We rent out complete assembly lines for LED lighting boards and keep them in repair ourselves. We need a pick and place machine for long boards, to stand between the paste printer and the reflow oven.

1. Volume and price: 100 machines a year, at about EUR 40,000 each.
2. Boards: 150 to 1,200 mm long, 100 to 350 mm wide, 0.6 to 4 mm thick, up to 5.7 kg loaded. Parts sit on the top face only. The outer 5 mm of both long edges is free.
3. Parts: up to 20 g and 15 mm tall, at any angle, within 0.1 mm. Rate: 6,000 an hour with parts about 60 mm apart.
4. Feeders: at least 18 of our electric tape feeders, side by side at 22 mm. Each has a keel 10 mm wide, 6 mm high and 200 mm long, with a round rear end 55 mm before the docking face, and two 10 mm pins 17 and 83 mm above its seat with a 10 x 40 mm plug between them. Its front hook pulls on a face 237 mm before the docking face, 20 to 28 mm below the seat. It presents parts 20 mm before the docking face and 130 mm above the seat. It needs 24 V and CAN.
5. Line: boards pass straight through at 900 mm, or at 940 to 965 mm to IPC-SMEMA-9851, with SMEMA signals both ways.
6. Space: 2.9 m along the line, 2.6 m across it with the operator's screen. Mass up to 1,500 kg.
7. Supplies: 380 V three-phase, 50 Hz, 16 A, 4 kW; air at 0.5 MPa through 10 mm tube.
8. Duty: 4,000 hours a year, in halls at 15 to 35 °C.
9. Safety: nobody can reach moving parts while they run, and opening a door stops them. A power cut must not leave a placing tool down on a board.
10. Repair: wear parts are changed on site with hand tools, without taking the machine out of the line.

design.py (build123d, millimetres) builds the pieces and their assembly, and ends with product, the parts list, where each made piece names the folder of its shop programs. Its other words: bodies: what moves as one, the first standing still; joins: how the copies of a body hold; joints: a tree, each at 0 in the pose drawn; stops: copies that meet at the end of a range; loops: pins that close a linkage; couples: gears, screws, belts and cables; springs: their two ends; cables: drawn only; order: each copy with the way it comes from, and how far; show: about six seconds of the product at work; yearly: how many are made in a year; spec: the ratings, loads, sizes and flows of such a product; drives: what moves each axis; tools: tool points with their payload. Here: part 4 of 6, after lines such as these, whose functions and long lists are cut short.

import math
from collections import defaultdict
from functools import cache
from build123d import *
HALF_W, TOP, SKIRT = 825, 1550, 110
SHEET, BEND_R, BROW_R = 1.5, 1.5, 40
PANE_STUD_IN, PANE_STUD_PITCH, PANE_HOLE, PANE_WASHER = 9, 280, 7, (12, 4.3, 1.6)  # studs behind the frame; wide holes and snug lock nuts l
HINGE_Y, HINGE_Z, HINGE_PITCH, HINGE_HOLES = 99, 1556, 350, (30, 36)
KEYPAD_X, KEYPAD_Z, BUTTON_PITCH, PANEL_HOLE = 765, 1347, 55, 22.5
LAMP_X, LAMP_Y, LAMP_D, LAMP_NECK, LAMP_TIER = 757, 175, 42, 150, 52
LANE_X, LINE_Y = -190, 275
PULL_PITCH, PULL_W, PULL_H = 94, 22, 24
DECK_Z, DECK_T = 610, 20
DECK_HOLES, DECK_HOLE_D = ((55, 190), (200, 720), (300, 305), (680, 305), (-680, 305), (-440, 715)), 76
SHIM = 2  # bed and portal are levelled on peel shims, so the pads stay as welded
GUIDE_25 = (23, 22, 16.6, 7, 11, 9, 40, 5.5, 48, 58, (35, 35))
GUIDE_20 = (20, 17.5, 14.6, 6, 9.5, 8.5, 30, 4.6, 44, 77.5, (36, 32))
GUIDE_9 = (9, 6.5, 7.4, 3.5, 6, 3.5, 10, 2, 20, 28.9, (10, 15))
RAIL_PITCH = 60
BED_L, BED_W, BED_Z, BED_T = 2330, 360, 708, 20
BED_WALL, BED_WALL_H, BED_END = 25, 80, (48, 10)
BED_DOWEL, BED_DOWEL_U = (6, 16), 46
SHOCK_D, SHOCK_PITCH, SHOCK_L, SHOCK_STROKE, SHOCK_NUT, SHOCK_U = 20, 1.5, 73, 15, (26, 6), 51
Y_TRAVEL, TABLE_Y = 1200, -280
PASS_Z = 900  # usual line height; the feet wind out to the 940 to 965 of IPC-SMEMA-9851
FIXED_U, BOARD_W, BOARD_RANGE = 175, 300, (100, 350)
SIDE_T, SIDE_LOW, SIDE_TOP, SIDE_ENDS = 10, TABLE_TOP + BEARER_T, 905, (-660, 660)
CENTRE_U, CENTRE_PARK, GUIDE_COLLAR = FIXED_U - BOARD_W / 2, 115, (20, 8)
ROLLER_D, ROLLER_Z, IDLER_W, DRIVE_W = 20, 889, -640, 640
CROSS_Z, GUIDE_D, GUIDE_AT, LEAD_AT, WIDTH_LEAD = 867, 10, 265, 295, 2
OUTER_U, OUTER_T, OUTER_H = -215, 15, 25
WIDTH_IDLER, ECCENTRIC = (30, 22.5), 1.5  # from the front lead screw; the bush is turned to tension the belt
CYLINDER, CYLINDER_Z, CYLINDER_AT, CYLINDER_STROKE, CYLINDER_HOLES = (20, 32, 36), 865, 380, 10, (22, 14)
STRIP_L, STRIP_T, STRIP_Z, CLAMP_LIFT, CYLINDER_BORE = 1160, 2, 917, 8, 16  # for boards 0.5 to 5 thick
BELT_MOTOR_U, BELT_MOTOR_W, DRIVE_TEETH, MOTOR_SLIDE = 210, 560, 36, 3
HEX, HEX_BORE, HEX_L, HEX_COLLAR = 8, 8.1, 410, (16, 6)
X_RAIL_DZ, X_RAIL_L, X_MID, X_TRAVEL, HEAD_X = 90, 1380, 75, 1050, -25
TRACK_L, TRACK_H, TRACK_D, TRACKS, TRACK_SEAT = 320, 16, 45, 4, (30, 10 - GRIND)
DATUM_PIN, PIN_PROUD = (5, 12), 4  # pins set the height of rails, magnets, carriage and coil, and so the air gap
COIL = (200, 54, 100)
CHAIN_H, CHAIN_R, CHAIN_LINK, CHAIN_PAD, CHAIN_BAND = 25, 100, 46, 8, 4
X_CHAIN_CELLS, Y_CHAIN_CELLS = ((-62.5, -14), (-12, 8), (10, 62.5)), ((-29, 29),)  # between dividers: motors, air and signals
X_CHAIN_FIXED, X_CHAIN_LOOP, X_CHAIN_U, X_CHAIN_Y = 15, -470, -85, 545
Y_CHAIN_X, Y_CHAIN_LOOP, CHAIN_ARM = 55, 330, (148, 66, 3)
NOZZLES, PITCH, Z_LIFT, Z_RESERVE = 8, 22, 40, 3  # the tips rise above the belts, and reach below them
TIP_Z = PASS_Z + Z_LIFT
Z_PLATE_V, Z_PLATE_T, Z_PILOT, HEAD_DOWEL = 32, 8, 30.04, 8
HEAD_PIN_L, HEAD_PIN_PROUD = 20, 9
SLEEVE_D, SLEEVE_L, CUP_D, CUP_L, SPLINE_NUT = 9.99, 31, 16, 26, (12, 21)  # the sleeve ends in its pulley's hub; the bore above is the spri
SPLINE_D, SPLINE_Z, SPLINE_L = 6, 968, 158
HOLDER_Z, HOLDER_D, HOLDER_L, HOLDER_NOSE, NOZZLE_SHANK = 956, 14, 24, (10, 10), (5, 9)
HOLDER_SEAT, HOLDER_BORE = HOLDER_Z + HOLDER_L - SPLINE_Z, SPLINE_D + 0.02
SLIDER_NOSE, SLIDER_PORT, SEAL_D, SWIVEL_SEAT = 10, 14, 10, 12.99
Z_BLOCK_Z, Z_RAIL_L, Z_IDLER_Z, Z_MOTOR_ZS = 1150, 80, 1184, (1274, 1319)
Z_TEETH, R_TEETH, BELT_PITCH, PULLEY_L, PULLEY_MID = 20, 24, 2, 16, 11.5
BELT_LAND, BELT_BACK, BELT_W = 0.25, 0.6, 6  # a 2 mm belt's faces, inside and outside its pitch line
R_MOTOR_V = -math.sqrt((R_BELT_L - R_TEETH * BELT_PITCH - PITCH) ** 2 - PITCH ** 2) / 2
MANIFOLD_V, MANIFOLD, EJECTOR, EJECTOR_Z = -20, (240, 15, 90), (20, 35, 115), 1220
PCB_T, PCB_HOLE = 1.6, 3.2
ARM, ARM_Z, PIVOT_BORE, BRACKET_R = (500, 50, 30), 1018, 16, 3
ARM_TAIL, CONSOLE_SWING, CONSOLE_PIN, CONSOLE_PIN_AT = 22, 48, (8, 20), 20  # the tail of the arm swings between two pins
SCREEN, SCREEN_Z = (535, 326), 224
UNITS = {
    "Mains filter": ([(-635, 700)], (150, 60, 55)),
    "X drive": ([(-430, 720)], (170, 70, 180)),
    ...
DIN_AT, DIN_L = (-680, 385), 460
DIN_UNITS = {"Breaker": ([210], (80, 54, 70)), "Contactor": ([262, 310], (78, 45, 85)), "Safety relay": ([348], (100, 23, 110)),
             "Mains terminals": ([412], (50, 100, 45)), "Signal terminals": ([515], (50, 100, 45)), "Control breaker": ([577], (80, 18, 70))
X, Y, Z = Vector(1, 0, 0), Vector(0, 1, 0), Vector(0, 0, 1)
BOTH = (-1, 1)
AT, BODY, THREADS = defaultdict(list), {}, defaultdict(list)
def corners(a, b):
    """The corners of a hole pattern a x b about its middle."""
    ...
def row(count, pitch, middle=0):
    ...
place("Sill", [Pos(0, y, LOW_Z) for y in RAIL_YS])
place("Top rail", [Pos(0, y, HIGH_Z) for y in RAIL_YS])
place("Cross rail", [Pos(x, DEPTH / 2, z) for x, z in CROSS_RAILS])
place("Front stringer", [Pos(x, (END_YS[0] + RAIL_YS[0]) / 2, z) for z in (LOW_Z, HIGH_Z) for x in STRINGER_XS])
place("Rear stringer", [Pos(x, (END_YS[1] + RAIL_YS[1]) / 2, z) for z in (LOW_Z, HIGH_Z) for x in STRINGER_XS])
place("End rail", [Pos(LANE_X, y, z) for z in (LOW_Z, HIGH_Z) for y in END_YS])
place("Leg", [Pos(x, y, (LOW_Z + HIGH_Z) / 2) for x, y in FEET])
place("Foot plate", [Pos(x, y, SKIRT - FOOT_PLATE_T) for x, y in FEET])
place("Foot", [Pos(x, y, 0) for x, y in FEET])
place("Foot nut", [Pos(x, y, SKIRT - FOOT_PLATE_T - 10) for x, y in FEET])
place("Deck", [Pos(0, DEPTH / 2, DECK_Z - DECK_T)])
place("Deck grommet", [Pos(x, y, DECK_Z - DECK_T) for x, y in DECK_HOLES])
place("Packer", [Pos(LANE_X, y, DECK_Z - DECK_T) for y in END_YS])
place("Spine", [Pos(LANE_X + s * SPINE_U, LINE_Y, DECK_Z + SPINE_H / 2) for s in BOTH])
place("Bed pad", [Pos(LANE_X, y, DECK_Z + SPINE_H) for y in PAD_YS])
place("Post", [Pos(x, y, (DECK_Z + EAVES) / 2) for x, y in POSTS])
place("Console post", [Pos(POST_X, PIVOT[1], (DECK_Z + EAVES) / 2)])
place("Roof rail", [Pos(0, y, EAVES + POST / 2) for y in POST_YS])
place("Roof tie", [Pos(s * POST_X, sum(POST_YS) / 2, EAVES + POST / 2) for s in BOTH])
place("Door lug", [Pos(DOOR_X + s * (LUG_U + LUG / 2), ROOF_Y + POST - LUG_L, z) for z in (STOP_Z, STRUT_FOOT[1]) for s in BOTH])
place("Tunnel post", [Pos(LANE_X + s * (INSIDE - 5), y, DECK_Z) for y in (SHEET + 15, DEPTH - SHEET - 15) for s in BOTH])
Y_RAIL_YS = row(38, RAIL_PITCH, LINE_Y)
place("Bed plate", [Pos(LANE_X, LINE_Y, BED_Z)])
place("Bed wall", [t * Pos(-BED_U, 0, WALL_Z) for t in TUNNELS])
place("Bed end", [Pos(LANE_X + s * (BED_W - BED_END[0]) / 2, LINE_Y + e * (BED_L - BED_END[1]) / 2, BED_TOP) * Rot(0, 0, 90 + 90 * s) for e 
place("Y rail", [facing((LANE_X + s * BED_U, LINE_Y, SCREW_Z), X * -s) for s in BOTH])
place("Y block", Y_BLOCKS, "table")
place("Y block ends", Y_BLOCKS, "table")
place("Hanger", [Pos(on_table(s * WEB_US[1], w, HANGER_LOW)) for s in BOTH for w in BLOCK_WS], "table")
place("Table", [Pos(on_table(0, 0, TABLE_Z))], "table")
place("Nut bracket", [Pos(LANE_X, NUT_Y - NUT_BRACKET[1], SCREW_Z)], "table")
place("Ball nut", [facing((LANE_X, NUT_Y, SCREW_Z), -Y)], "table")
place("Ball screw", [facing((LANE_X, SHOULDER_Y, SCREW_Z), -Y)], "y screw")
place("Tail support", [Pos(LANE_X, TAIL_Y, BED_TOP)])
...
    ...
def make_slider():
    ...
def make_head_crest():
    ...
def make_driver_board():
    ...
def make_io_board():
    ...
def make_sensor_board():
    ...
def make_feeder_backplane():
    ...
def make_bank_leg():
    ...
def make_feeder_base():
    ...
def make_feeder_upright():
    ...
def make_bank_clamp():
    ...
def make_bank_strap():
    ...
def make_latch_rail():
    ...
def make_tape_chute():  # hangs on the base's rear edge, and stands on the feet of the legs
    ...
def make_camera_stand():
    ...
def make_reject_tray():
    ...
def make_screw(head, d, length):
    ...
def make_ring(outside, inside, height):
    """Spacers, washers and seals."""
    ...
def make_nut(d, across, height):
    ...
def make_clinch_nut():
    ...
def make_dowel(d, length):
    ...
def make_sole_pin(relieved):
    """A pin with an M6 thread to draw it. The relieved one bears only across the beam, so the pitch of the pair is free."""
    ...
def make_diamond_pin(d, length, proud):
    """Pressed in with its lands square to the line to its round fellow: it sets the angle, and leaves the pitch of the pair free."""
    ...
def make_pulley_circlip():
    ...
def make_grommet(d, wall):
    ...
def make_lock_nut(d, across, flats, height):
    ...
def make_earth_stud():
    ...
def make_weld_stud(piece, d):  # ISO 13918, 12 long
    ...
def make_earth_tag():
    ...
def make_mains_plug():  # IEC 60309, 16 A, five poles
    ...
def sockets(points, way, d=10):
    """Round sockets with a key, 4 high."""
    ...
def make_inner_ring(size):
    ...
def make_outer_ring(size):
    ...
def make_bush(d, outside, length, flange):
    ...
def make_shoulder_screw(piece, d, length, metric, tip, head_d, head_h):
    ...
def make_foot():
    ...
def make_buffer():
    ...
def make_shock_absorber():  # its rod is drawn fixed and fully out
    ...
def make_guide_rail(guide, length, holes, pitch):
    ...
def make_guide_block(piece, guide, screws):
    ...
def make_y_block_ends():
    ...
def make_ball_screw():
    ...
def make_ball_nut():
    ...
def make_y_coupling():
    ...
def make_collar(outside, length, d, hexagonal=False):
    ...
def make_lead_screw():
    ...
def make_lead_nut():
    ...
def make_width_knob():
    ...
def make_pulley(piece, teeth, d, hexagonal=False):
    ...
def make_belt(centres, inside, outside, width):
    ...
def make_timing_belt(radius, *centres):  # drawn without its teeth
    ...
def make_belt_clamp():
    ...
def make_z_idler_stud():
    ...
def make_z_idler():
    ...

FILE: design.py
@cache
def make_width_idler_bush():
    with BuildPart() as bush:
        turned([(0, 0), (12, 0), (12, 7.9), (9, 7.9), (9, 17.1), (12, 17.1), (12, 18), (0, 18)])
        bore([(ECCENTRIC, 0, 0)], Z, 4.2, 18)
    return bush.part


@cache
def make_width_idler():
    tread = 2 * (Z_RADIUS - BELT_LAND)
    with BuildPart() as idler:
        turned([(9.06, 8), (16, 8), (16, 9), (tread, 9), (tread, 16), (16, 16), (16, 17), (9.06, 17)])
    return idler.part


@cache
def make_belt_idler_stud():
    with BuildPart() as stud:
        turned([(0, -18), (5, -18), (5, 0), (10, 0), (10, 0.4), (7, 0.4), (7, 6.6), (10, 6.6), (10, 9), (0, 9)])
        hexagon(3, 7, 2, CUT)
    thread("Belt idler stud", 5, (0, 0, 0), (0, 0, -18), male=True)
    return stud.part


@cache
def make_belt_idler():
    with BuildPart() as idler:
        turned([(7.06, 0.5), (ROLLER_D, 0.5), (ROLLER_D, 5), (21.5, 5), (21.5, 6.5), (7.06, 6.5)])
    return idler.part


def spline_section(play=0, mode=Mode.ADD):
    """Sketches the spline shaft, with its two ball tracks."""
    with BuildSketch() as section:
        Circle(SPLINE_D / 2 + play)
        with GridLocations(1, SPLINE_D + 0.6, 1, 2):
            Circle(0.8 - play, mode=CUT)
    add(section.sketch, mode=mode)


@cache
def make_spline_shaft():
    with BuildPart() as shaft:
        with BuildSketch():
            spline_section()
        extrude(amount=SPLINE_L)
        boss([(0, 0, 0)], Z, SPLINE_D, HOLDER_SEAT)  # both ends are round, to seal
        boss([(0, 0, SPLINE_L)], -Z, SPLINE_D, 20)
        Hole(2.5 / 2)
    return shaft.part


@cache
def make_spline_nut():
    with BuildPart() as nut:
        with BuildSketch():
            Circle(SPLINE_NUT[0] / 2)
            spline_section(0.03, CUT)
        extrude(amount=SPLINE_NUT[1])
    return nut.part


@cache
def make_spring_collar():
    with BuildPart() as collar:
        turned([(SPLINE_D, 0), (14, 0), (14, 5), (8, 5), (8, 6), (SPLINE_D, 6)])
        block((0, 8), (-0.4, 0.4), (0, 6), CUT)
    return collar.part


@cache
def make_nozzle():
    d, shank, tip = *NOZZLE_SHANK, TIP_Z - HOLDER_Z
    with BuildPart() as nozzle:
        turned([(1.2, tip), (2.2, tip), (2.2, tip + 4), (6, tip + 9), (6, -4), (14, -4), (14, -2.5), (8, -2.5), (8, 0), (d, 0), (d, shank), (1.2, shank)])
    thread("Nozzle", d, (0, 0, 0), (0, 0, shank), male=True)
    return nozzle.part


# ---------------------------------------------------------------- motors
def motor_case(side, length, corner, pilot, shaft):
    """A square motor behind z = 0 with its pilot (diameter, height), and the room of its rotor."""
    with BuildSketch() as section:
        Rectangle(side, side)
        chamfer(section.vertices(), corner)
    extrude(section.sketch, amount=-length)
    boss([(0, 0, 0)], Z, *pilot)
    bore([(0, 0, pilot[1])], -Z, shaft + 0.1, pilot[1] + 8)
    bore([(0, 0, -7.9)], -Z, side / 2 + 0.1, length / 2 + 0.2)


@cache
def make_rotor(side, length, shaft, reach, flat=0):
    with BuildPart() as rotor:
        turned([(0, -8 - length / 2), (side / 2, -8 - length / 2), (side / 2, -8), (shaft, -8), (shaft, reach - 0.4), (shaft - 0.8, reach), (0, reach)])
        if flat:
            block((shaft / 2 - flat, shaft), (-shaft, shaft), (reach - 15, reach), CUT)
    return rotor.part


@cache
def make_y_servo():
    with BuildPart() as servo:
        motor_case(80, 112, 4, (70, 3), 19)
        for a, b in corners(66, 66):  # room for the flange screws
            block((a - 7, a + 7), (b - 7, b + 7), (-112, -10), CUT)
        boss([(0, 0, -112)], -Z, 64, 28)  # encoder
        block((40, 50), (-14, 14), (-112, -74))
        sockets([(50, 0, z) for z in (-103, -83)], X, 16)
        clear(servo, "Y servo", SERVO_SCREWS)
    return servo.part


@cache
def make_z_servo():
    with BuildPart() as servo:
        motor_case(40, 52, 1.5, (30, 2.5), 8)
        boss([(0, 0, -52)], -Z, 36, 18)  # encoder
        sockets([(a, 0, -70) for a in (-5.5, 5.5)], -Z, 8)
        tap(servo, "Z servo", Z_SERVO_SCREWS, drilled=False)
    return servo.part


@cache
def make_r_motor():
    with BuildPart() as motor:
        motor_case(28, 32, 1.5, (22, 2), 5)
        block((-12, 12), (-14, 12), (-44, -32))  # encoder
        sockets([(0, -14, z) for z in (-26, -38)], -Y, 8)
        tap(motor, "R motor", R_MOTOR_SCREWS, drilled=False)
    return motor.part


@cache
def make_belt_motor():
    with BuildPart() as motor:
        motor_case(42, 60, 4, (22, 2), 5)
        sockets([(-21, 0, -45)], -X)
        tap(motor, "Belt motor", BELT_MOTOR_SCREWS, drilled=False)
    return motor.part

@cache
def make_magnet_track():
    with BuildPart() as track:
        Box(TRACK_L - 0.4, TRACK_D, TRACK_H, align=BEHIND)
        clear(track, "Magnet track", TRACK_SCREWS, sunk=6)
        pin_holes("Magnet track", AT["Track pin"][:2], (0, TRACK_D, 0), -Y, DATUM_PIN[0] + 0.05, PIN_PROUD + 1)
    return track.part


@cache
def make_x_coil():
    with BuildPart() as coil:
        Box(*COIL, align=BEHIND)
        with Locations((0, 9, 0)):  # 0.8 of air above and below the magnets
            Box(COIL[0], COIL[1], TRACK_H + 1.6, align=BEHIND, mode=CUT)
        tap(coil, "X coil", COIL_SCREWS, drilled=False)
        pin_holes("X coil", COIL_PINS, (0, 0, 0), Y, DATUM_PIN[0] + 0.05, PIN_PROUD + 1)
    return coil.part


# ---------------------------------------------------------------- air parts, sensors, cameras
@cache
def make_air_cylinder():
    with BuildPart() as body:
        Box(*CYLINDER, align=ON)
        bore([(0, 0, CYLINDER[2])], -Z, 8.1, 20)
        bore([(0, 0, 6)], Z, CYLINDER_BORE + 0.1, 6 + CYLINDER_STROKE)
        for s in BOTH:
            mouths = [(s * CYLINDER[0] / 2, w, CYLINDER_HOLES[1]) for w in row(2, CYLINDER_HOLES[0])]
            bore(mouths, X * -s, 4.5, CYLINDER[0] / 2)
            bore(mouths, X * -s, 7.6, 3)
    return body.part


@cache
def make_cylinder_rod():
    low, top = 6 + CYLINDER_STROKE, STRIP_Z - CYLINDER_Z
    with BuildPart() as rod:
        turned([(0, low), (CYLINDER_BORE, low), (CYLINDER_BORE, low + 6), (8, low + 6), (8, top), (0, top)])
        tap(rod, "Cylinder rod", STRIP_SCREWS, drilled=False)
    return rod.part


@cache
def make_vacuum_fitting():
    with BuildPart() as fitting:
        turned([(2, -4), (5, -4), (5, 0), (9, 0), (9, 15), (7, 15), (7, 17), (4.1, 17), (4.1, 5), (2, 5)])
    thread("Vacuum fitting", 5, (0, 0, 0), (0, 0, -4), male=True)
    return fitting.part


@cache
def make_manifold():
    with BuildPart() as manifold:
        Box(*MANIFOLD, align=BEHIND)
        boss([(s * (NOZZLES + 1) * PITCH / 2, 7.5, -MANIFOLD[2] / 2) for s in BOTH], -Z, 14, 20)  # supply fittings
        tap(manifold, "Manifold", CHEEK_SCREWS, EJECTOR_SCREWS, drilled=False)
    return manifold.part


@cache
def make_ejector():
    with BuildPart() as ejector:
        Box(*EJECTOR, align=UPRIGHT)
        for z in (45, 72):  # suction and blow-off valves
            block((-7, 7), (-10, 0), (z, z + 22))
        boss([(0, 12, 0)], -Z, 9, 10)
        clear(ejector, "Ejector", EJECTOR_SCREWS)
    return ejector.part


def eared_case(length, width, height):
    """A case on a foot plate with a screw hole at each end."""
    with BuildSketch() as foot:
        Rectangle(length + 32, width)
        with GridLocations(length + 16, 1, 2, 1):
            Circle(4.5 / 2, mode=CUT)
    extrude(foot.sketch, amount=3)
    Box(length, width, height, align=ON)


@cache
def make_port_box():
    """A junction box or valve block with a row of ports on each side."""
    with BuildPart() as box:
        eared_case(64, 24, 20)
        for s in BOTH:
            sockets([(a, s * 12, 7) for a in TABLE_PORTS], Y * s, 9)
    return box.part


@cache
def make_head_junction_box():
    with BuildPart() as box:
        eared_case(84, 44, 20)
        sockets([(a, b, 20) for a in HEAD_PORTS for b in (-14, 0, 14)], Z, 13.5)
    return box.part


@cache
def make_air_unit():
    with BuildPart() as unit:
        eared_case(80, 50, 8)
        boss([(a, 0, 8) for a in (-20, 20)], Z, 36, 80)  # filter bowls
        block((-40, 40), (-22, 22), (88, 128))
        boss([(-20, 0, 128)], Z, 30, 45)  # regulator's knob
        boss([(-20, -22, 108)], -Y, 38, 16)  # gauge
        block((8, 34), (-13, 13), (128, 158))  # pressure switch
        block((0, 40), (22, 62), (88, 128))  # dump valve, with the three outlets on top
        block((8, 32), (24, 42), (128, 160))  # its solenoid
    return unit.part


@cache
def make_flat_sensor(tail):
    with BuildPart() as sensor:
        block((-6 - tail, 24), (-6, 6), (0, 8))
        with Locations((-tail, 0, 8)):
            CounterBoreHole(3.4 / 2, 6 / 2, 3)
    return sensor.part


@cache
def make_scale_tape():
    with BuildPart() as tape:
        Box(X_TRAVEL + 100, 8, 0.3, align=ON)
    return tape.part


@cache
def make_read_head():
    with BuildPart() as head:
        Box(36, 50, 14, align=UPRIGHT)
        tap(head, "Read head", READ_HEAD_SCREWS, drilled=False)
    return head.part


@cache
def make_mark_camera():
    with BuildPart() as camera:
        Box(30, 30, 42)
        turned([(0, -21), (20, -21), (20, -75), (44, -75), (44, -95), (24, -95), (24, -80), (0, -80)])  # lens and ring light
        sockets([(0, 0, 21)], Z)
        clear(camera, "Mark camera", MARK_CAMERA_SCREWS)
    return camera.part


@cache
def make_part_camera():
    with BuildPart() as camera:
        Box(30, 30, 42)
        turned([(0, 21), (28, 21), (28, 70), (60, 70), (60, 100), (54, 100), (26, 76), (0, 76)])  # lens and dished light
        sockets([(0, 0, -21)], -Z)
        tap(camera, "Part camera", PART_CAMERA_SCREWS, drilled=False)
    return camera.part


def chain_links(cells, start, end, z):
    """A straight run of drag chain from x = start back to end: side bands, and cross bars with their dividers at every link."""
    inside = cells[-1][1]
    block((start, end), (-inside - CHAIN_BAND, inside + CHAIN_BAND), (z, z + CHAIN_H))
    for cell in cells:
        block((start, end), cell, (z + 3, z + CHAIN_H - 3), CUT)
    for k in range(int((start - end - 15) // CHAIN_LINK)):
        block((end + 30 + k * CHAIN_LINK, end + 30 + (k + 0.5) * CHAIN_LINK), (-inside, inside), (z, z + CHAIN_H), CUT)


@cache
def make_chain(piece, cells, low, high, screws):  # the fixed end with the loop, which bulges toward +x; its links are drawn as one
    middle, half = CHAIN_R + CHAIN_H / 2, cells[-1][1] + CHAIN_BAND
    with BuildPart() as chain:
        with BuildSketch(Plane.YZ), Locations((0, CHAIN_H / 2)):
            Rectangle(2 * half, CHAIN_H)
            for a, b in cells:
                with Locations(((a + b) / 2, 0)):
                    Rectangle(b - a, CHAIN_H - 6, mode=CUT)
        revolve(axis=Axis((0, 0, middle), -Y), revolution_arc=180)
        with BuildSketch(Plane.XZ), Locations((0, middle)), PolarLocations(CHAIN_R, 7, -90 + 90 / 7, 180):
            Rectangle(CHAIN_H + 4, CHAIN_LINK / 2)
        extrude(amount=half - CHAIN_BAND, both=True, mode=CUT)
        chain_links(cells, 0, -low - 15, 0)
        chain_links(cells, 0, -high, 2 * CHAIN_R)
        block((-low - 35, -low - 15), (-half, half), (0, 3))  # end bracket
        clear(chain, piece, screws)
    return chain.part


@cache
def make_chain_run(piece, cells, high, end, screws):  # the towed end; it is drawn rigid and parts from the loop as the axis moves
    with BuildPart() as run:
        chain_links(cells, -high, -end - 15, 2 * CHAIN_R)
        with Locations((-end, 0, 2 * CHAIN_R + CHAIN_H)):  # towing bracket
            Box(30, 2 * (cells[-1][1] + CHAIN_BAND), CHAIN_PAD, align=ON)
        tap(run, piece, screws, drilled=False)
    return run.part


# ---------------------------------------------------------------- electrical units
@cache
def make_unit(name):
    length, width, height = UNITS[name][1]
    with BuildPart() as unit:
        eared_case(length, width, height)
        with Locations((length / 8, 0, height)), GridLocations(length / 14, 1, 7, 1):  # cooling slots
            Box(length / 35, 0.7 * width, 4, mode=CUT)
        block((-length / 2 + 4, -length / 2 + 20), (-0.4 * width, 0.4 * width), (height, height + 8))  # terminals
    return unit.part


@cache
def make_din_rail():  # EN 60715, 35 x 7.5
    side = [(13.5, 0), (13.5, 6.5), (17.5, 6.5), (17.5, 7.5), (12.5, 7.5), (12.5, 1)]
    with BuildPart() as rail:
        with BuildSketch(Plane.XZ):
            outline(side + [(-a, b) for a, b in side[::-1]])
        extrude(amount=DIN_L / 2, both=True)
        clear(rail, "DIN rail", DIN_SCREWS)
    return rail.part


@cache
def make_din_unit(name):
    length, width, height = DIN_UNITS[name][1]
    side = [(17.5, 0), (17.5, -1), (16, -1), (16, -3), (length / 2, -3), (length / 2, 0.65 * height), (length / 4, 0.65 * height), (length / 4, height)]
    with BuildPart() as unit:
        with BuildSketch(Plane.XZ):
            outline(side + [(-a, b) for a, b in side[::-1]])
        extrude(amount=width / 2, both=True)
    return unit.part


@cache
def make_fan():
    with BuildPart() as fan:
        with BuildSketch():
            RectangleRounded(120, 120, 6)
            Circle(57, mode=CUT)
            Circle(22)
            with PolarLocations(39, 7):
                Rectangle(42, 2, rotation=20)
        extrude(amount=25)
        tap(fan, "Fan", FAN_SCREWS, drilled=False)
    return fan.part


def panel_barrel(piece):
    """The threaded barrel of a device for a 22 mm panel hole."""
    boss([(0, 0, 0)], -Z, 22, 14)
    thread(piece, 22, (0, 0, 0), (0, 0, -14), male=True, pitch=1.5)


@cache
def make_button(piece):
    with BuildPart() as button:
        turned([(0, 0), (28, 0), (28, 5, 1.5), (22, 5), (22, 4), (21, 4), (21, 7, 1.5), (0, 7)])
        panel_barrel(piece)
    return button.part


@cache
def make_stop_button():
    with BuildPart() as button:
        turned([(0, 0), (29, 0), (29, 10), (20, 10), (20, 18), (40, 18), (40, 30, 7), (0, 30)])
        panel_barrel("Stop button")
    return button.part


@cache
def make_isolator():
    with BuildPart() as knob:
        turned([(0, 0), (62, 0), (58, 14), (0, 14)])
        with BuildSketch(Plane.XY.offset(14)):
            SlotOverall(56, 14, rotation=90)
        extrude(amount=16)
        panel_barrel("Isolator")
    return knob.part


@cache
def make_isolator_plate():
    with BuildPart() as plate:
        with BuildSketch():
            RectangleRounded(72, 72, 5)
            Circle(PANEL_HOLE / 2, mode=CUT)
        extrude(amount=3)
    return plate.part


@cache
def make_contact_block(piece, w, h, length):
    with BuildPart() as body:
        boss([(0, 0, 0)], -Z, 30, 16)
        block((-w / 2, w / 2), (-h / 2, h / 2), (-length, -16))
        bore([(0, 0, 0)], -Z, 22, 15)
    thread(piece, 22, (0, 0, 0), (0, 0, -15), pitch=1.5)
    return body.part


@cache
def make_bulkhead(piece, passage):
    with BuildPart() as body:
        hexagon(27, 0, 5)
        turned([(0, 5), (22, 5), (22, 18, 3), (0, 18)])
        panel_barrel(piece)
        Hole(passage / 2)
    return body.part


@cache
def make_line_socket():  # its flange lies behind the wall
    with BuildPart() as socket:
        with BuildSketch():
            RectangleRounded(37, 37, 3)
        extrude(amount=-8)
        boss([(0, 0, -22)], Z, 27, 36)
        bore([(0, 0, 14)], -Z, 22, 10)
        block((9, 12), (-1, 1), (4, 14))  # key
        tap(socket, "Line socket", LINE_SCREWS, drilled=False)
    return socket.part


@cache
def make_lamp_base():
    with BuildPart() as base:
        turned([(0, 0), (60, 0), (60, 4), (28, 6), (34, 32), (0, 32)])
        panel_barrel("Lamp base")
    return base.part


@cache
def make_lamp_stem():
    with BuildPart() as stem:
        turned([(0, 32), (24, 32), (24, 42), (16, 42), (16, 108), (LAMP_D, 120), (LAMP_D, LAMP_NECK), (0, LAMP_NECK)])
        boss([(0, -13, 56)], Y, 38, 26)  # folding knuckle
    return stem.part


@cache
def make_lamp_tier(height=LAMP_TIER):
    with BuildPart() as tier:
        Cylinder(LAMP_D / 2, height, align=ON)
        chamfer(tier.edges().filter_by(GeomType.CIRCLE), 1.5)
    return tier.part


# ---------------------------------------------------------------- fittings and console units
@cache
def make_hinge_leaf(piece, way):
    drop = TOP - HINGE_Z
    with BuildPart() as leaf:
        block((-25, 25), (way * 6.5, way * 26), (drop, drop + 4))
        for a, b in ((-25, -12.2), (12.2, 25)) if way > 0 else ((-12, 12),):  # knuckles
            boss([(a, 0, 0)], X, 11, b - a)
            block((a, b), (way * 2, way * 8), (drop + 0.5, drop + 4))
        boss([(-25, 0, 0)], X, 5 if way > 0 else 5.1, 50, Mode.ADD if way > 0 else CUT)
        clear(leaf, piece, HINGE_SCREWS)
    return leaf.part


def strut_eye():
    boss([(-3, 0, 0)], X, 12, 6)
    block((-3, 3), (-3, 3), (0, 16))
    bore([(-3, 0, 0)], X, 6.1, 6)


@cache
def make_strut_tube():
    with BuildPart() as tube:
        strut_eye()
        turned([(0, 16), (15, 16), (15, 196), (6.1, 196), (6.1, 20), (0, 20)])
    return tube.part


@cache
def make_strut_rod():
    with BuildPart() as rod:
        strut_eye()
        boss([(0, 0, 16)], Z, 6, 176)
    return rod.part


@cache
def make_lid_handle():
    half = PULL_PITCH / 2 + 9
    with BuildPart() as handle:
        with BuildSketch(Plane.XZ):
            outline([(-half, 0), (18 - half, 0), (22 - half, PULL_H - 7, 4), (half - 22, PULL_H - 7, 4), (half - 18, 0), (half, 0), (half - 11, PULL_H, 6), (11 - half, PULL_H, 6)])
        extrude(amount=PULL_W / 2, both=True)
        tap(handle, "Lid handle", PULL_SCREWS, drilled=False)
    return handle.part


@cache
def make_monitor():
    w, h = SCREEN
    with BuildPart() as monitor:
        with BuildSketch():
            RectangleRounded(220, 100, 30)
        extrude(amount=10)
        block((-75, 75), (0, 30), (10, SCREEN_Z))  # neck
        with BuildSketch(Plane.XZ), Locations((0, SCREEN_Z)):
            RectangleRounded(w, h, 5)
        extrude(amount=-20)
        with BuildSketch(Plane.XZ.offset(-20)), Locations((0, SCREEN_Z)):
            RectangleRounded(w - 120, h - 80, 40)
        extrude(amount=-22, taper=45)
        block((16 - w / 2, w / 2 - 16), (0, 2), (SCREEN_Z - h / 2 + 22, SCREEN_Z + h / 2 - 16), CUT)
        tap(monitor, "Monitor", MONITOR_SCREWS, drilled=False)
    return monitor.part


@cache
def make_keyboard():
    with BuildPart() as keyboard:
        with BuildSketch():
            RectangleRounded(370, 140, 6)
        extrude(amount=14)
        with Locations((0, 0, 14)), GridLocations(23, 24, 15, 5):
            Box(18, 18, 7, align=ON)
    return keyboard.part


@cache
def make_mouse():
    with BuildPart() as mouse:
        with BuildSketch():
            SlotOverall(110, 64, rotation=90)
        extrude(amount=36)
        fillet(mouse.edges().group_by(Axis.Z)[-1], 22)
    return mouse.part


if __name__ == "__main__":
    assembly = Compound(children=[
        *[at * make_sill() for at in AT["Sill"]],  # Sill
        *[at * make_top_rail() for at in AT["Top rail"]],  # Top rail
        *[at * make_cross_rail() for at in AT["Cross rail"]],  # Cross rail
        *[at * make_front_stringer() for at in AT["Front stringer"]],  # Front stringer
        *[at * make_rear_stringer() for at in AT["Rear stringer"]],  # Rear stringer
        *[at * make_end_rail() for at in AT["End rail"]],  # End rail
        *[at * make_leg() for at in AT["Leg"]],  # Leg
        *[at * make_foot_plate() for at in AT["Foot plate"]],  # Foot plate
        *[at * make_foot() for at in AT["Foot"]],  # Foot
        *[at * make_nut(20, 30, 10) for at in AT["Foot nut"]],  # Foot nut
        AT["Deck"][0] * make_deck(),  # Deck-1
        *[at * make_grommet(DECK_HOLE_D, DECK_T) for at in AT["Deck grommet"]],  # Deck grommet
        *[at * make_packer() for at in AT["Packer"]],  # Packer
        *[at * make_spine() for at in AT["Spine"]],  # Spine
        *[at * make_bed_pad() for at in AT["Bed pad"]],  # Bed pad
        *[at * make_post() for at in AT["Post"]],  # Post
        AT["Console post"][0] * make_console_post(),  # Console post-1
        *[at * make_roof_rail() for at in AT["Roof rail"]],  # Roof rail
        *[at * make_roof_tie() for at in AT["Roof tie"]],  # Roof tie
        *[at * make_door_lug() for at in AT["Door lug"]],  # Door lug
        *[at * make_tunnel_post() for at in AT["Tunnel post"]],  # Tunnel post
        AT["Bed plate"][0] * make_bed_plate(),  # Bed plate-1
        *[at * make_ring(24, 9, SHIM) for at in AT["Bed shim"]],  # Bed shim
        *[at * make_dowel(*BED_DOWEL) for at in AT["Bed dowel"]],  # Bed dowel
        *[at * make_bed_wall() for at in AT["Bed wall"]],  # Bed wall
        *[at * make_bed_end() for at in AT["Bed end"]],  # Bed end
        *[at * make_guide_rail(GUIDE_25, BED_L - 2 * BED_END[1], len(Y_RAIL_YS), RAIL_PITCH) for at in AT["Y rail"]],  # Y rail
        *[at * make_guide_block("Y block", GUIDE_25, HANGER_SCREWS) for at in AT["Y block"]],  # Y block
        *[at * make_y_block_ends() for at in AT["Y block ends"]],  # Y block ends
        *[at * make_hanger() for at in AT["Hanger"]],  # Hanger
        AT["Table"][0] * make_table(),  # Table-1
        AT["Nut bracket"][0] * make_nut_bracket(),  # Nut bracket-1
        AT["Ball nut"][0] * make_ball_nut(),  # Ball nut-1
        AT["Ball screw"][0] * make_ball_screw(),  # Ball screw-1
        AT["Tail support"][0] * make_tail_support(),  # Tail support-1
        AT["Tail bearing outer"][0] * make_outer_ring("6004"),  # Tail bearing outer-1
        AT["Tail bearing inner"][0] * make_inner_ring("6004"),  # Tail bearing inner-1
        AT["Thrust housing"][0] * make_thrust_housing(),  # Thrust housing-1
        *[at * make_outer_ring("6004") for at in AT["Thrust bearing outer"]],  # Thrust bearing outer
        *[at * make_inner_ring("6004") for at in AT["Thrust bearing inner"]],  # Thrust bearing inner
        AT["Thrust cover"][0] * make_thrust_cover(),  # Thrust cover-1
        AT["Thrust spacer"][0] * make_thrust_spacer(),  # Thrust spacer-1
        AT["Bearing nut"][0] * make_nut(20, 30, 11),  # Bearing nut-1
        AT["Y coupling"][0] * make_y_coupling(),  # Y coupling-1
        AT["Servo plate"][0] * make_servo_plate(),  # Servo plate-1
        AT["Y servo"][0] * make_y_servo(),  # Y servo-1
        AT["Y servo rotor"][0] * make_rotor(80, 112, 19, 35),  # Y servo rotor-1
        *[at * make_buffer() for at in AT["Buffer"]],  # Buffer
        *[at * make_shock_absorber() for at in AT["Shock absorber"]],  # Shock absorber
        *[at * make_nut(SHOCK_D, *SHOCK_NUT) for at in AT["Shock nut"]],  # Shock nut
        *[at * make_flat_sensor(0) for at in AT["Limit sensor"]],  # Limit sensor
        *[at * make_bearer() for at in AT["Bearer"]],  # Bearer
        *[at * make_outer_post() for at in AT["Outer post"]],  # Outer post
        AT["Fixed rail"][0] * make_fixed_rail(),  # Fixed rail-1
        AT["Moving rail"][0] * make_moving_rail(),  # Moving rail-1
        AT["Centre rail"][0] * make_centre_rail(),  # Centre rail-1
        *[at * make_wear_strip() for at in AT["Wear strip"]],  # Wear strip
        *[at * make_dowel(GUIDE_D, FIXED_U + SIDE_T - OUTER_U) for at in AT["Width guide"]],  # Width guide
        *[at * make_bush(10, 12, 10, 18) for at in AT["Guide bush"]],  # Guide bush
        *[at * make_collar(*GUIDE_COLLAR, GUIDE_D) for at in AT["Guide collar"]],  # Guide collar
        *[at * make_lead_screw() for at in AT["Lead screw"]],  # Lead screw
        *[at * make_lead_nut() for at in AT["Lead nut"]],  # Lead nut
        *[at * make_bush(8, 10, 10, 15) for at in AT["Lead bush"]],  # Lead bush
        *[at * make_pulley("Width pulley", Z_TEETH, 8) for at in AT["Width pulley"]],  # Width pulley
        AT["Width belt"][0] * make_timing_belt(Z_RADIUS, (0, 0), (2 * LEAD_AT, 0), WIDTH_IDLER),  # Width belt-1
        AT["Width idler bush"][0] * make_width_idler_bush(),  # Width idler bush-1
        AT["Width idler"][0] * make_width_idler(),  # Width idler-1
        AT["Width knob"][0] * make_width_knob(),  # Width knob-1
        *[at * make_belt_idler_stud() for at in AT["Belt idler stud"]],  # Belt idler stud
        *[at * make_belt_idler() for at in AT["Belt idler"]],  # Belt idler
        *[at * make_lock_nut(5, 8, 4.7, 6.2) for at in AT["Belt idler nut"]],  # Belt idler nut
        *[at * make_outer_ring("6801") for at in AT["Drive bearing outer"]],  # Drive bearing outer
        *[at * make_inner_ring("6801") for at in AT["Drive bearing inner"]],  # Drive bearing inner
        *[at * make_drive_pulley() for at in AT["Drive pulley"]],  # Drive pulley
        *[at * make_pulley_circlip() for at in AT["Pulley circlip"]],  # Pulley circlip
        *[at * make_belt(((0, 0), (DRIVE_W - IDLER_W, 0)), ROLLER_D / 2, PASS_Z - ROLLER_Z, 4) for at in AT["Edge belt"]],  # Edge belt
        AT["Hex shaft"][0] * make_hex_shaft(),  # Hex shaft-1
        AT["Hex collar"][0] * make_collar(*HEX_COLLAR, HEX, True),  # Hex collar-1
        AT["Shaft pulley"][0] * make_pulley("Shaft pulley", DRIVE_TEETH, HEX, True),  # Shaft pulley-1
        AT["Motor pulley"][0] * make_pulley("Motor pulley", DRIVE_TEETH, 5),  # Motor pulley-1
        AT["Motor belt"][0] * make_timing_belt(DRIVE_RADIUS, (0, 0), (DRIVE_W - BELT_MOTOR_W, 0)),  # Motor belt-1
        AT["Belt motor bracket"][0] * make_belt_motor_bracket(),  # Belt motor bracket-1
        AT["Belt motor"][0] * make_belt_motor(),  # Belt motor-1
        AT["Belt motor rotor"][0] * make_rotor(42, 60, 5, 20, 0.5),  # Belt motor rotor-1
        *[at * make_air_cylinder() for at in AT["Air cylinder"]],  # Air cylinder
        *[at * make_cylinder_rod() for at in AT["Cylinder rod"]],  # Cylinder rod
        *[at * make_clamp_strip() for at in AT["Clamp strip"]],  # Clamp strip
        AT["Stop spacer"][0] * make_stop_spacer(),  # Stop spacer-1
        *[at * make_flat_sensor(0) for at in AT["Board sensor"]],  # Board sensor
        AT["Table valves"][0] * make_port_box(),  # Table valves-1
        AT["Table junction box"][0] * make_port_box(),  # Table junction box-1
        AT["Chain arm"][0] * make_chain_arm(),  # Chain arm-1
        AT["Y chain"][0] * make_chain("Y chain", Y_CHAIN_CELLS, Y_CHAIN_LOOP - LINE_Y, CHAIN_LINK / 2, Y_CHAIN_FOOT_SCREWS),  # Y chain-1
        AT["Y chain run"][0] * make_chain_run("Y chain run", Y_CHAIN_CELLS, CHAIN_LINK / 2, Y_CHAIN_LOOP - TABLE_Y, Y_CHAIN_TOP_SCREWS),  # Y chain run-1
        *[at * make_column_pad() for at in AT["Column pad"]],  # Column pad
        *[at * make_sole_plate() for at in AT["Sole plate"]],  # Sole plate
        *[at * make_column() for at in AT["Column"]],  # Column
        AT["Beam"][0] * make_beam(),  # Beam-1
        *[at * make_rail_seat() for at in AT["Rail seat"]],  # Rail seat
        AT["Magnet seat"][0] * make_magnet_seat(),  # Magnet seat-1
        AT["Sole dowel"][0] * make_sole_pin(False),  # Sole dowel-1
        AT["Diamond pin"][0] * make_sole_pin(True),  # Diamond pin-1
        *[at * make_ring(40, 13, SHIM) for at in AT["Sole shim"]],  # Sole shim
        *[at * make_dowel(*DATUM_PIN) for at in AT["Rail pin"]],  # Rail pin
        *[at * make_dowel(*DATUM_PIN) for at in AT["Track pin"]],  # Track pin
        *[at * make_dowel(*DATUM_PIN) for at in AT["Carriage pin"]],  # Carriage pin
        AT["Carriage diamond pin"][0] * make_diamond_pin(*DATUM_PIN, PIN_PROUD),  # Carriage diamond pin-1
        *[at * make_guide_rail(GUIDE_20, X_RAIL_L, X_RAIL_L // RAIL_PITCH, RAIL_PITCH) for at in AT["X rail"]],  # X rail
        *[at * make_guide_block("X block", GUIDE_20, X_BLOCK_SCREWS) for at in AT["X block"]],  # X block
        *[at * make_magnet_track() for at in AT["Magnet track"]],  # Magnet track
        AT["X coil"][0] * make_x_coil(),  # X coil-1
        AT["Striker"][0] * make_striker(),  # Striker-1
        *[at * make_x_stop() for at in AT["X stop"]],  # X stop
        AT["Scale tape"][0] * make_scale_tape(),  # Scale tape-1
        AT["Read head"][0] * make_read_head(),  # Read head-1
        AT["Carriage plate"][0] * make_carriage_plate(),  # Carriage plate-1
        AT["X chain"][0] * make_chain("X chain", X_CHAIN_CELLS, X_CHAIN_FIXED - X_CHAIN_LOOP, 2.5 * CHAIN_LINK, X_CHAIN_FOOT_SCREWS),  # X chain-1
        AT["X chain run"][0] * make_chain_run("X chain run", X_CHAIN_CELLS, 2.5 * CHAIN_LINK, HEAD_X + X_CHAIN_U - X_CHAIN_LOOP, X_CHAIN_TOP_SCREWS),  # X chain run-1
        AT["Head back"][0] * make_head_back(),  # Head back-1
        AT["Head dowel"][0] * make_dowel(HEAD_DOWEL, HEAD_PIN_L),  # Head dowel-1
        AT["Head diamond pin"][0] * make_diamond_pin(HEAD_DOWEL, HEAD_PIN_L, HEAD_PIN_PROUD),  # Head diamond pin-1
        *[at * make_head_cheek() for at in AT["Head cheek"]],  # Head cheek
        AT["Z plate"][0] * make_z_plate(),  # Z plate-1
        AT["Spindle block"][0] * make_spindle_block(),  # Spindle block-1
        *[at * make_outer_ring("6800") for at in AT["Sleeve bearing outer"]],  # Sleeve bearing outer
        *[at * make_inner_ring("6800") for at in AT["Sleeve bearing inner"]],  # Sleeve bearing inner
        *[at * make_bearing_spacer() for at in AT["Bearing spacer"]],  # Bearing spacer
        *[at * make_inner_spacer() for at in AT["Inner spacer"]],  # Inner spacer
        *[at * make_spline_sleeve() for at in AT["Spline sleeve"]],  # Spline sleeve
        *[at * make_spline_nut() for at in AT["Spline nut"]],  # Spline nut
        *[at * make_pulley("Spindle pulley", R_TEETH, 10) for at in AT["Spindle pulley"]],  # Spindle pulley
        *[at * make_spline_shaft() for at in AT["Spline shaft"]],  # Spline shaft
        *[at * make_nozzle_holder() for at in AT["Nozzle holder"]],  # Nozzle holder
        *[at * make_nozzle() for at in AT["Nozzle"]],  # Nozzle
        *[at * make_return_spring() for at in AT["Return spring"]],  # Return spring
        *[at * make_spring_collar() for at in AT["Spring collar"]],  # Spring collar
        *[at * make_outer_ring("686") for at in AT["Swivel bearing outer"]],  # Swivel bearing outer
        *[at * make_inner_ring("686") for at in AT["Swivel bearing inner"]],  # Swivel bearing inner
        *[at * make_ring(SEAL_D, SPLINE_D, 2.5) for at in AT["Swivel seal"]],  # Swivel seal
        *[at * make_slider() for at in AT["Slider"]],  # Slider
        *[at * make_vacuum_fitting() for at in AT["Vacuum fitting"]],  # Vacuum fitting
        *[at * make_dowel(4, 2) for at in AT["Slider magnet"]],  # Slider magnet
        *[at * make_guide_rail(GUIDE_9, Z_RAIL_L, 4, 20) for at in AT["Z rail"]],  # Z rail
        *[at * make_guide_block("Z block", GUIDE_9, SLIDER_SCREWS) for at in AT["Z block"]],  # Z block
        *[at * make_belt_clamp() for at in AT["Belt clamp"]],  # Belt clamp
        *[at * make_z_servo() for at in AT["Z servo"]],  # Z servo
        *[at * make_rotor(40, 52, 8, 25) for at in AT["Z servo rotor"]],  # Z servo rotor
        *[at * make_pulley("Z pulley", Z_TEETH, 8) for at in AT["Z pulley"]],  # Z pulley
        *[at * make_z_idler_stud() for at in AT["Z idler stud"]],  # Z idler stud
        *[at * make_lock_nut(4, 7, 3.2, 5) for at in AT["Z idler nut"]],  # Z idler nut
        *[at * make_z_idler() for at in AT["Z idler"]],  # Z idler
        *[at * make_timing_belt(Z_RADIUS, (0, 0), (Z_MOTOR_ZS[0] - Z_IDLER_Z, 0)) for at in AT["Short Z belt"]],  # Short Z belt
        *[at * make_timing_belt(Z_RADIUS, (0, 0), (Z_MOTOR_ZS[1] - Z_IDLER_Z, 0)) for at in AT["Long Z belt"]],  # Long Z belt
        *[at * make_r_motor() for at in AT["R motor"]],  # R motor
        *[at * make_rotor(28, 32, 5, 20) for at in AT["R motor rotor"]],  # R motor rotor
        *[at * make_pulley("R pulley", R_TEETH, 5) for at in AT["R pulley"]],  # R pulley
        *[at * make_timing_belt(R_RADIUS, (PITCH / 2, 0), (-PITCH / 2, 0), (0, R_MOTOR_V)) for at in AT["R belt"]],  # R belt
        AT["Manifold"][0] * make_manifold(),  # Manifold-1
        *[at * make_ejector() for at in AT["Ejector"]],  # Ejector
        AT["Mark camera"][0] * make_mark_camera(),  # Mark camera-1
        AT["Head crest"][0] * make_head_crest(),  # Head crest-1
        *[at * make_head_junction_box() for at in AT["Head junction box"]],  # Head junction box
        *[at * make_driver_board() for at in AT["Driver board"]],  # Driver board
        AT["IO board"][0] * make_io_board(),  # IO board-1
        AT["Sensor board"][0] * make_sensor_board(),  # Sensor board-1
        *[at * make_ring(6, 3.2, 8) for at in AT["Board spacer"]],  # Board spacer
        *[at * make_ring(6, 3.2, 25) for at in AT["Long spacer"]],  # Long spacer
        *[at * make_bank_leg() for at in AT["Bank leg"]],  # Bank leg
        AT["Feeder base"][0] * make_feeder_base(),  # Feeder base-1
        AT["Feeder upright"][0] * make_feeder_upright(),  # Feeder upright-1
        AT["Bank clamp"][0] * make_bank_clamp(),  # Bank clamp-1
        *[at * make_bank_strap() for at in AT["Bank strap"]],  # Bank strap
        AT["Latch rail"][0] * make_latch_rail(),  # Latch rail-1

        AT["Tape chute"][0] * make_tape_chute(),  # Tape chute-1
        AT["Feeder backplane"][0] * make_feeder_backplane(),  # Feeder backplane-1
        AT["Camera stand"][0] * make_camera_stand(),  # Camera stand-1
        AT["Part camera"][0] * make_part_camera(),  # Part camera-1
        AT["Reject tray"][0] * make_reject_tray(),  # Reject tray-1
        AT["Bay screen"][0] * make_bay_screen(),  # Bay screen-1
        AT["Bay partition"][0] * make_bay_partition(),  # Bay partition-1
        *[at * make_ring(6, 3.2, 8 - PCB_T) for at in AT["Backplane spacer"]],  # Backplane spacer
        AT["Drive tray"][0] * make_drive_tray(),  # Drive tray-1
        AT["Computer tray"][0] * make_computer_tray(),  # Computer tray-1
        AT["Mains filter"][0] * make_unit("Mains filter"),  # Mains filter-1
        AT["X drive"][0] * make_unit("X drive"),  # X drive-1
        AT["Y drive"][0] * make_unit("Y drive"),  # Y drive-1
        *[at * make_unit("Z drive") for at in AT["Z drive"]],  # Z drive
        AT["Stepper drive"][0] * make_unit("Stepper drive"),  # Stepper drive-1
        AT["Motor supply"][0] * make_unit("Motor supply"),  # Motor supply-1
        *[at * make_unit("Logic supply") for at in AT["Logic supply"]],  # Logic supply
        AT["Computer"][0] * make_unit("Computer"),  # Computer-1
        AT["Breaker"][0] * make_din_unit("Breaker"),  # Breaker-1
        *[at * make_din_unit("Contactor") for at in AT["Contactor"]],  # Contactor
        AT["Safety relay"][0] * make_din_unit("Safety relay"),  # Safety relay-1
        AT["Mains terminals"][0] * make_din_unit("Mains terminals"),  # Mains terminals-1
        AT["Signal terminals"][0] * make_din_unit("Signal terminals"),  # Signal terminals-1
        AT["Control breaker"][0] * make_din_unit("Control breaker"),  # Control breaker-1
        AT["DIN rail"][0] * make_din_rail(),  # DIN rail-1
        AT["Air unit"][0] * make_air_unit(),  # Air unit-1
        *[at * make_earth_tag() for at in AT["Earth tag"]],  # Earth tag
        AT["Left pillar"][0] * make_left_pillar(),  # Left pillar-1
        AT["Right pillar"][0] * make_right_pillar(),  # Right pillar-1
        AT["Left wall"][0] * make_left_wall(),  # Left wall-1
        AT["Right wall"][0] * make_right_wall(),  # Right wall-1
        AT["Rear wall"][0] * make_rear_wall(),  # Rear wall-1
        AT["Roof"][0] * make_roof(),  # Roof-1
        AT["Apron"][0] * make_apron(),  # Apron-1
        AT["Isolator box"][0] * make_isolator_box(),  # Isolator box-1
        *[at * make_service_panel() for at in AT["Service panel"]],  # Service panel
        *[at * make_rear_pane() for at in AT["Rear pane"]],  # Rear pane
        *[at * make_fan() for at in AT["Fan"]],  # Fan
        AT["Keypad bezel"][0] * make_keypad_bezel(),  # Keypad bezel-1
        AT["Keypad plate"][0] * make_keypad_plate(),  # Keypad plate-1
        AT["Start button"][0] * make_button("Start button"),  # Start button-1
        AT["Pause button"][0] * make_button("Pause button"),  # Pause button-1
        AT["Reset button"][0] * make_button("Reset button"),  # Reset button-1
        AT["Isolator plate"][0] * make_isolator_plate(),  # Isolator plate-1
        AT["Isolator"][0] * make_isolator(),  # Isolator-1
        AT["Key switch"][0] * make_button("Key switch"),  # Key switch-1
        *[at * make_stop_button() for at in AT["Stop button"]],  # Stop button
        *[at * make_contact_block("Contact block", 30, 38, 46) for at in AT["Contact block"]],  # Contact block
        AT["Isolator body"][0] * make_contact_block("Isolator body", 56, 66, 70),  # Isolator body-1
        AT["Lamp base"][0] * make_lamp_base(),  # Lamp base-1
        AT["Lamp stem"][0] * make_lamp_stem(),  # Lamp stem-1
        AT["Green tier"][0] * make_lamp_tier(LAMP_TIER),  # Green tier-1
        AT["Amber tier"][0] * make_lamp_tier(LAMP_TIER),  # Amber tier-1
        AT["Red tier"][0] * make_lamp_tier(LAMP_TIER),  # Red tier-1
        AT["Lamp cap"][0] * make_lamp_tier(12),  # Lamp cap-1
        *[at * make_clinch_nut() for at in AT["Clinch nut"]],  # Clinch nut
        AT["Grommet"][0] * make_grommet(25, SHEET),  # Grommet-1
        *[at * make_nose_plate() for at in AT["Nose plate"]],  # Nose plate
        *[at * make_pedestal_plate() for at in AT["Pedestal plate"]],  # Pedestal plate
        *[at * make_inlet_box() for at in AT["Inlet box"]],  # Inlet box
        AT["Front tunnel side"][0] * make_front_tunnel_side(),  # Front tunnel side-1
        AT["Button side"][0] * make_button_side(),  # Button side-1
        *[at * make_rear_tunnel_side() for at in AT["Rear tunnel side"]],  # Rear tunnel side
        *[at * make_front_cant_rail() for at in AT["Front cant rail"]],  # Front cant rail
        *[at * make_rear_cant_rail() for at in AT["Rear cant rail"]],  # Rear cant rail
        AT["Front cap"][0] * make_front_cap(),  # Front cap-1
        AT["Rear cap"][0] * make_rear_cap(),  # Rear cap-1
        *[at * make_cap_bar() for at in AT["Cap bar"]],  # Cap bar
        *[at * make_lid_track() for at in AT["Lid track"]],  # Lid track
        *[at * make_weld_stud("Track stud", 4) for at in AT["Track stud"]],  # Track stud
        *[at * make_lock_nut(4, 7, 3.2, 5) for at in AT["Track nut"]],  # Track nut
        *[at * make_lid() for at in AT["Lid"]],  # Lid
        *[at * make_lid_handle() for at in AT["Lid handle"]],  # Lid handle
        *[at * make_dowel(6, 3) for at in AT["Lid magnet"]],  # Lid magnet
        *[at * make_flat_sensor(0) for at in AT["Lid switch"]],  # Lid switch
        *[at * make_line_socket() for at in AT["Line socket"]],  # Line socket
        AT["Air inlet"][0] * make_bulkhead("Air inlet", 10.2),  # Air inlet-1
        AT["Mains gland"][0] * make_bulkhead("Mains gland", 12.2),  # Mains gland-1
        AT["Mains plug"][0] * make_mains_plug(),  # Mains plug-1
        *[at * make_nut(22, 27, 5) for at in AT["Panel nut"]],  # Panel nut
        AT["Window frame"][0] * make_window_frame(),  # Window frame-1
        *[at * make_window_rib() for at in AT["Window rib"]],  # Window rib
        AT["Hinge bar"][0] * make_hinge_bar(),  # Hinge bar-1
        AT["Pane"][0] * make_pane(),  # Pane-1
        *[at * make_weld_stud("Pane stud", 4) for at in AT["Pane stud"]],  # Pane stud
        *[at * make_ring(*PANE_WASHER) for at in AT["Pane washer"]],  # Pane washer
        *[at * make_lock_nut(4, 7, 3.2, 5) for at in AT["Pane nut"]],  # Pane nut
        AT["Grip bar"][0] * make_grip_bar(),  # Grip bar-1
        *[at * make_grip_post() for at in AT["Grip post"]],  # Grip post
        AT["Grip plate"][0] * make_grip_plate(),  # Grip plate-1
        *[at * make_hinge_leaf("Roof leaf", 1) for at in AT["Roof leaf"]],  # Roof leaf
        *[at * make_hinge_leaf("Window leaf", -1) for at in AT["Window leaf"]],  # Window leaf
        *[at * make_strut_tube() for at in AT["Strut tube"]],  # Strut tube
        *[at * make_strut_rod() for at in AT["Strut rod"]],  # Strut rod
        *[at * make_shoulder_screw("Strut pin", 6, 12, 5, 9.5, 10, 4.5) for at in AT["Strut pin"]],  # Strut pin
        *[at * make_ring(10, 6.2, 5.5) for at in AT["Strut spacer"]],  # Strut spacer
        AT["Window switch"][0] * make_flat_sensor(20),  # Window switch-1
        AT["Window magnet"][0] * make_dowel(6, 3),  # Window magnet-1
        AT["Console bracket"][0] * make_console_bracket(),  # Console bracket-1
        *[at * make_dowel(*CONSOLE_PIN) for at in AT["Console pin"]],  # Console pin
        AT["Friction washer"][0] * make_ring(44, 16.3, 3),  # Friction washer-1
        AT["Pivot spring"][0] * make_ring(31.5, 16.3, 2),  # Pivot spring-1
        AT["Pivot screw"][0] * make_shoulder_screw("Pivot screw", PIVOT_BORE - 0.04, 70, 12, 18, 24, 11),  # Pivot screw-1
        AT["Console arm"][0] * make_console_arm(),  # Console arm-1
        AT["Shelf"][0] * make_shelf(),  # Shelf-1
        AT["Monitor"][0] * make_monitor(),  # Monitor-1
        AT["Keyboard"][0] * make_keyboard(),  # Keyboard-1
        AT["Mouse"][0] * make_mouse(),  # Mouse-1
        *[at * make_earth_stud() for at in AT["Earth stud"]],  # Earth stud
        *[at * make_lock_nut(5, 8, 4.7, 6.2) for at in AT["Earth nut"]],  # Earth nut
        *[at * make_screw("Button", 4, 6) for at in AT["Button screw M4x6"]],  # Button screw M4x6
        *[at * make_screw("Button", 4, 8) for at in AT["Button screw M4x8"]],  # Button screw M4x8
        *[at * make_screw("Button", 4, 10) for at in AT["Button screw M4x10"]],  # Button screw M4x10
        *[at * make_screw("Button", 4, 12) for at in AT["Button screw M4x12"]],  # Button screw M4x12
        *[at * make_screw("Button", 5, 10) for at in AT["Button screw M5x10"]],  # Button screw M5x10
        *[at * make_screw("Button", 5, 12) for at in AT["Button screw M5x12"]],  # Button screw M5x12
        *[at * make_screw("Cap", 2.5, 8) for at in AT["Cap screw M2.5x8"]],  # Cap screw M2.5x8
        *[at * make_screw("Cap", 3, 8) for at in AT["Cap screw M3x8"]],  # Cap screw M3x8
        *[at * make_screw("Cap", 3, 10) for at in AT["Cap screw M3x10"]],  # Cap screw M3x10
        *[at * make_screw("Cap", 3, 14) for at in AT["Cap screw M3x14"]],  # Cap screw M3x14
        *[at * make_screw("Cap", 3, 16) for at in AT["Cap screw M3x16"]],  # Cap screw M3x16
        *[at * make_screw("Cap", 3, 35) for at in AT["Cap screw M3x35"]],  # Cap screw M3x35
        *[at * make_screw("Cap", 3, 40) for at in AT["Cap screw M3x40"]],  # Cap screw M3x40
        *[at * make_screw("Cap", 4, 10) for at in AT["Cap screw M4x10"]],  # Cap screw M4x10
        *[at * make_screw("Cap", 4, 12) for at in AT["Cap screw M4x12"]],  # Cap screw M4x12
        *[at * make_screw("Cap", 4, 16) for at in AT["Cap screw M4x16"]],  # Cap screw M4x16
        *[at * make_screw("Cap", 4, 20) for at in AT["Cap screw M4x20"]],  # Cap screw M4x20
        *[at * make_screw("Cap", 4, 25) for at in AT["Cap screw M4x25"]],  # Cap screw M4x25
        *[at * make_screw("Cap", 4, 50) for at in AT["Cap screw M4x50"]],  # Cap screw M4x50
        *[at * make_screw("Cap", 5, 12) for at in AT["Cap screw M5x12"]],  # Cap screw M5x12
        *[at * make_screw("Cap", 5, 16) for at in AT["Cap screw M5x16"]],  # Cap screw M5x16
        *[at * make_screw("Cap", 5, 20) for at in AT["Cap screw M5x20"]],  # Cap screw M5x20
        *[at * make_screw("Cap", 5, 35) for at in AT["Cap screw M5x35"]],  # Cap screw M5x35
        *[at * make_screw("Cap", 5, 40) for at in AT["Cap screw M5x40"]],  # Cap screw M5x40
        *[at * make_screw("Cap", 5, 45) for at in AT["Cap screw M5x45"]],  # Cap screw M5x45
        *[at * make_screw("Cap", 6, 16) for at in AT["Cap screw M6x16"]],  # Cap screw M6x16
        *[at * make_screw("Cap", 6, 20) for at in AT["Cap screw M6x20"]],  # Cap screw M6x20
        *[at * make_screw("Cap", 6, 22) for at in AT["Cap screw M6x22"]],  # Cap screw M6x22
        *[at * make_screw("Cap", 6, 25) for at in AT["Cap screw M6x25"]],  # Cap screw M6x25
        *[at * make_screw("Cap", 6, 30) for at in AT["Cap screw M6x30"]],  # Cap screw M6x30
        *[at * make_screw("Cap", 6, 40) for at in AT["Cap screw M6x40"]],  # Cap screw M6x40
        *[at * make_screw("Cap", 6, 55) for at in AT["Cap screw M6x55"]],  # Cap screw M6x55
        *[at * make_screw("Cap", 8, 25) for at in AT["Cap screw M8x25"]],  # Cap screw M8x25
        *[at * make_screw("Cap", 8, 30) for at in AT["Cap screw M8x30"]],  # Cap screw M8x30
        *[at * make_screw("Cap", 8, 45) for at in AT["Cap screw M8x45"]],  # Cap screw M8x45
        *[at * make_screw("Cap", 8, 60) for at in AT["Cap screw M8x60"]],  # Cap screw M8x60
        *[at * make_screw("Cap", 8, 80) for at in AT["Cap screw M8x80"]],  # Cap screw M8x80
        *[at * make_screw("Cap", 8, 110) for at in AT["Cap screw M8x110"]],  # Cap screw M8x110
        *[at * make_screw("Cap", 12, 35) for at in AT["Cap screw M12x35"]],  # Cap screw M12x35
        *[at * make_screw("Set", 3, 4) for at in AT["Set screw M3x4"]],  # Set screw M3x4
        *[at * make_screw("Set", 4, 8) for at in AT["Set screw M4x8"]],  # Set screw M4x8
    ])


# ---------------------------------------------------------------- parts list
def made(material, finish, *names):
    return {name: {"folder": name.lower().replace(" ", "_"), "material": material, "finish": finish} for name in names}


def bought(title, material, finish, grams, **more):
    """The pieces of one bought unit; grams gives each one's name and mass."""
    return {name: {"bought": title, "material": material, "finish": finish, "grams": g, **({"threads": THREADS[name]} if THREADS[name] else {}), **more} for name, g in grams.items()}


def bearing(name, size):
    return {f"{name} {ring}": {"bought": f"BEARING {size}"} for ring in ("inner", "outer")}


STEEL, SHEET_STEEL, ALUMINIUM, STAINLESS = "mild steel S235", "steel DC01", "aluminium 6061-T6", "stainless steel 304"
WHITE, BLACK, DARK = "#d4d5d6 paint", "#17171a paint", "black anodised aluminium"
Y_GUIDE = "profile rail and carriages 25, standard, 2310 long, 26.5 kN"
TOWER_LAMP = "tower lamp 42 mm, three LED tiers, 24 V 3 W"
STANDARDS = {"Cap": "ISO4762", "Button": "ISO7380", "Set": "ISO4026"}
PIECES = {
    **made(STEEL, BLACK, "Sill", "Top rail", "Cross rail", "Front stringer", "Rear stringer", "End rail", "Leg", "Foot plate", "Deck", "Packer", "Spine", "Bed pad",
           "Post", "Console post", "Roof rail", "Roof tie", "Door lug", "Tunnel post", "Column pad", "Sole plate", "Column", "Beam", "Rail seat", "Magnet seat", "Window rib", "Hinge bar", "Grip plate", "Camera stand"),
    **made(SHEET_STEEL, WHITE, "Left pillar", "Right pillar", "Left wall", "Right wall", "Rear wall", "Roof", "Apron", "Isolator box", "Service panel",
           "Nose plate", "Pedestal plate", "Inlet box", "Front tunnel side", "Button side", "Rear tunnel side", "Shelf"),
    **made(STEEL, WHITE, "Front cant rail", "Rear cant rail"),
    **made(SHEET_STEEL, BLACK, "Window frame", "Keypad bezel", "Chain arm", "Bay screen", "Bay partition", "Tape chute"),
    **made("galvanised steel DX51D", "zinc steel", "Drive tray", "Computer tray"),
    **made(STAINLESS, "stainless steel", "Front cap", "Rear cap", "Cap bar", "Keypad plate", "Clamp strip", "Hex shaft", "Latch rail", "Bank strap"),
    **made("aluminium 5052-H32", "aluminium", "Head crest"),
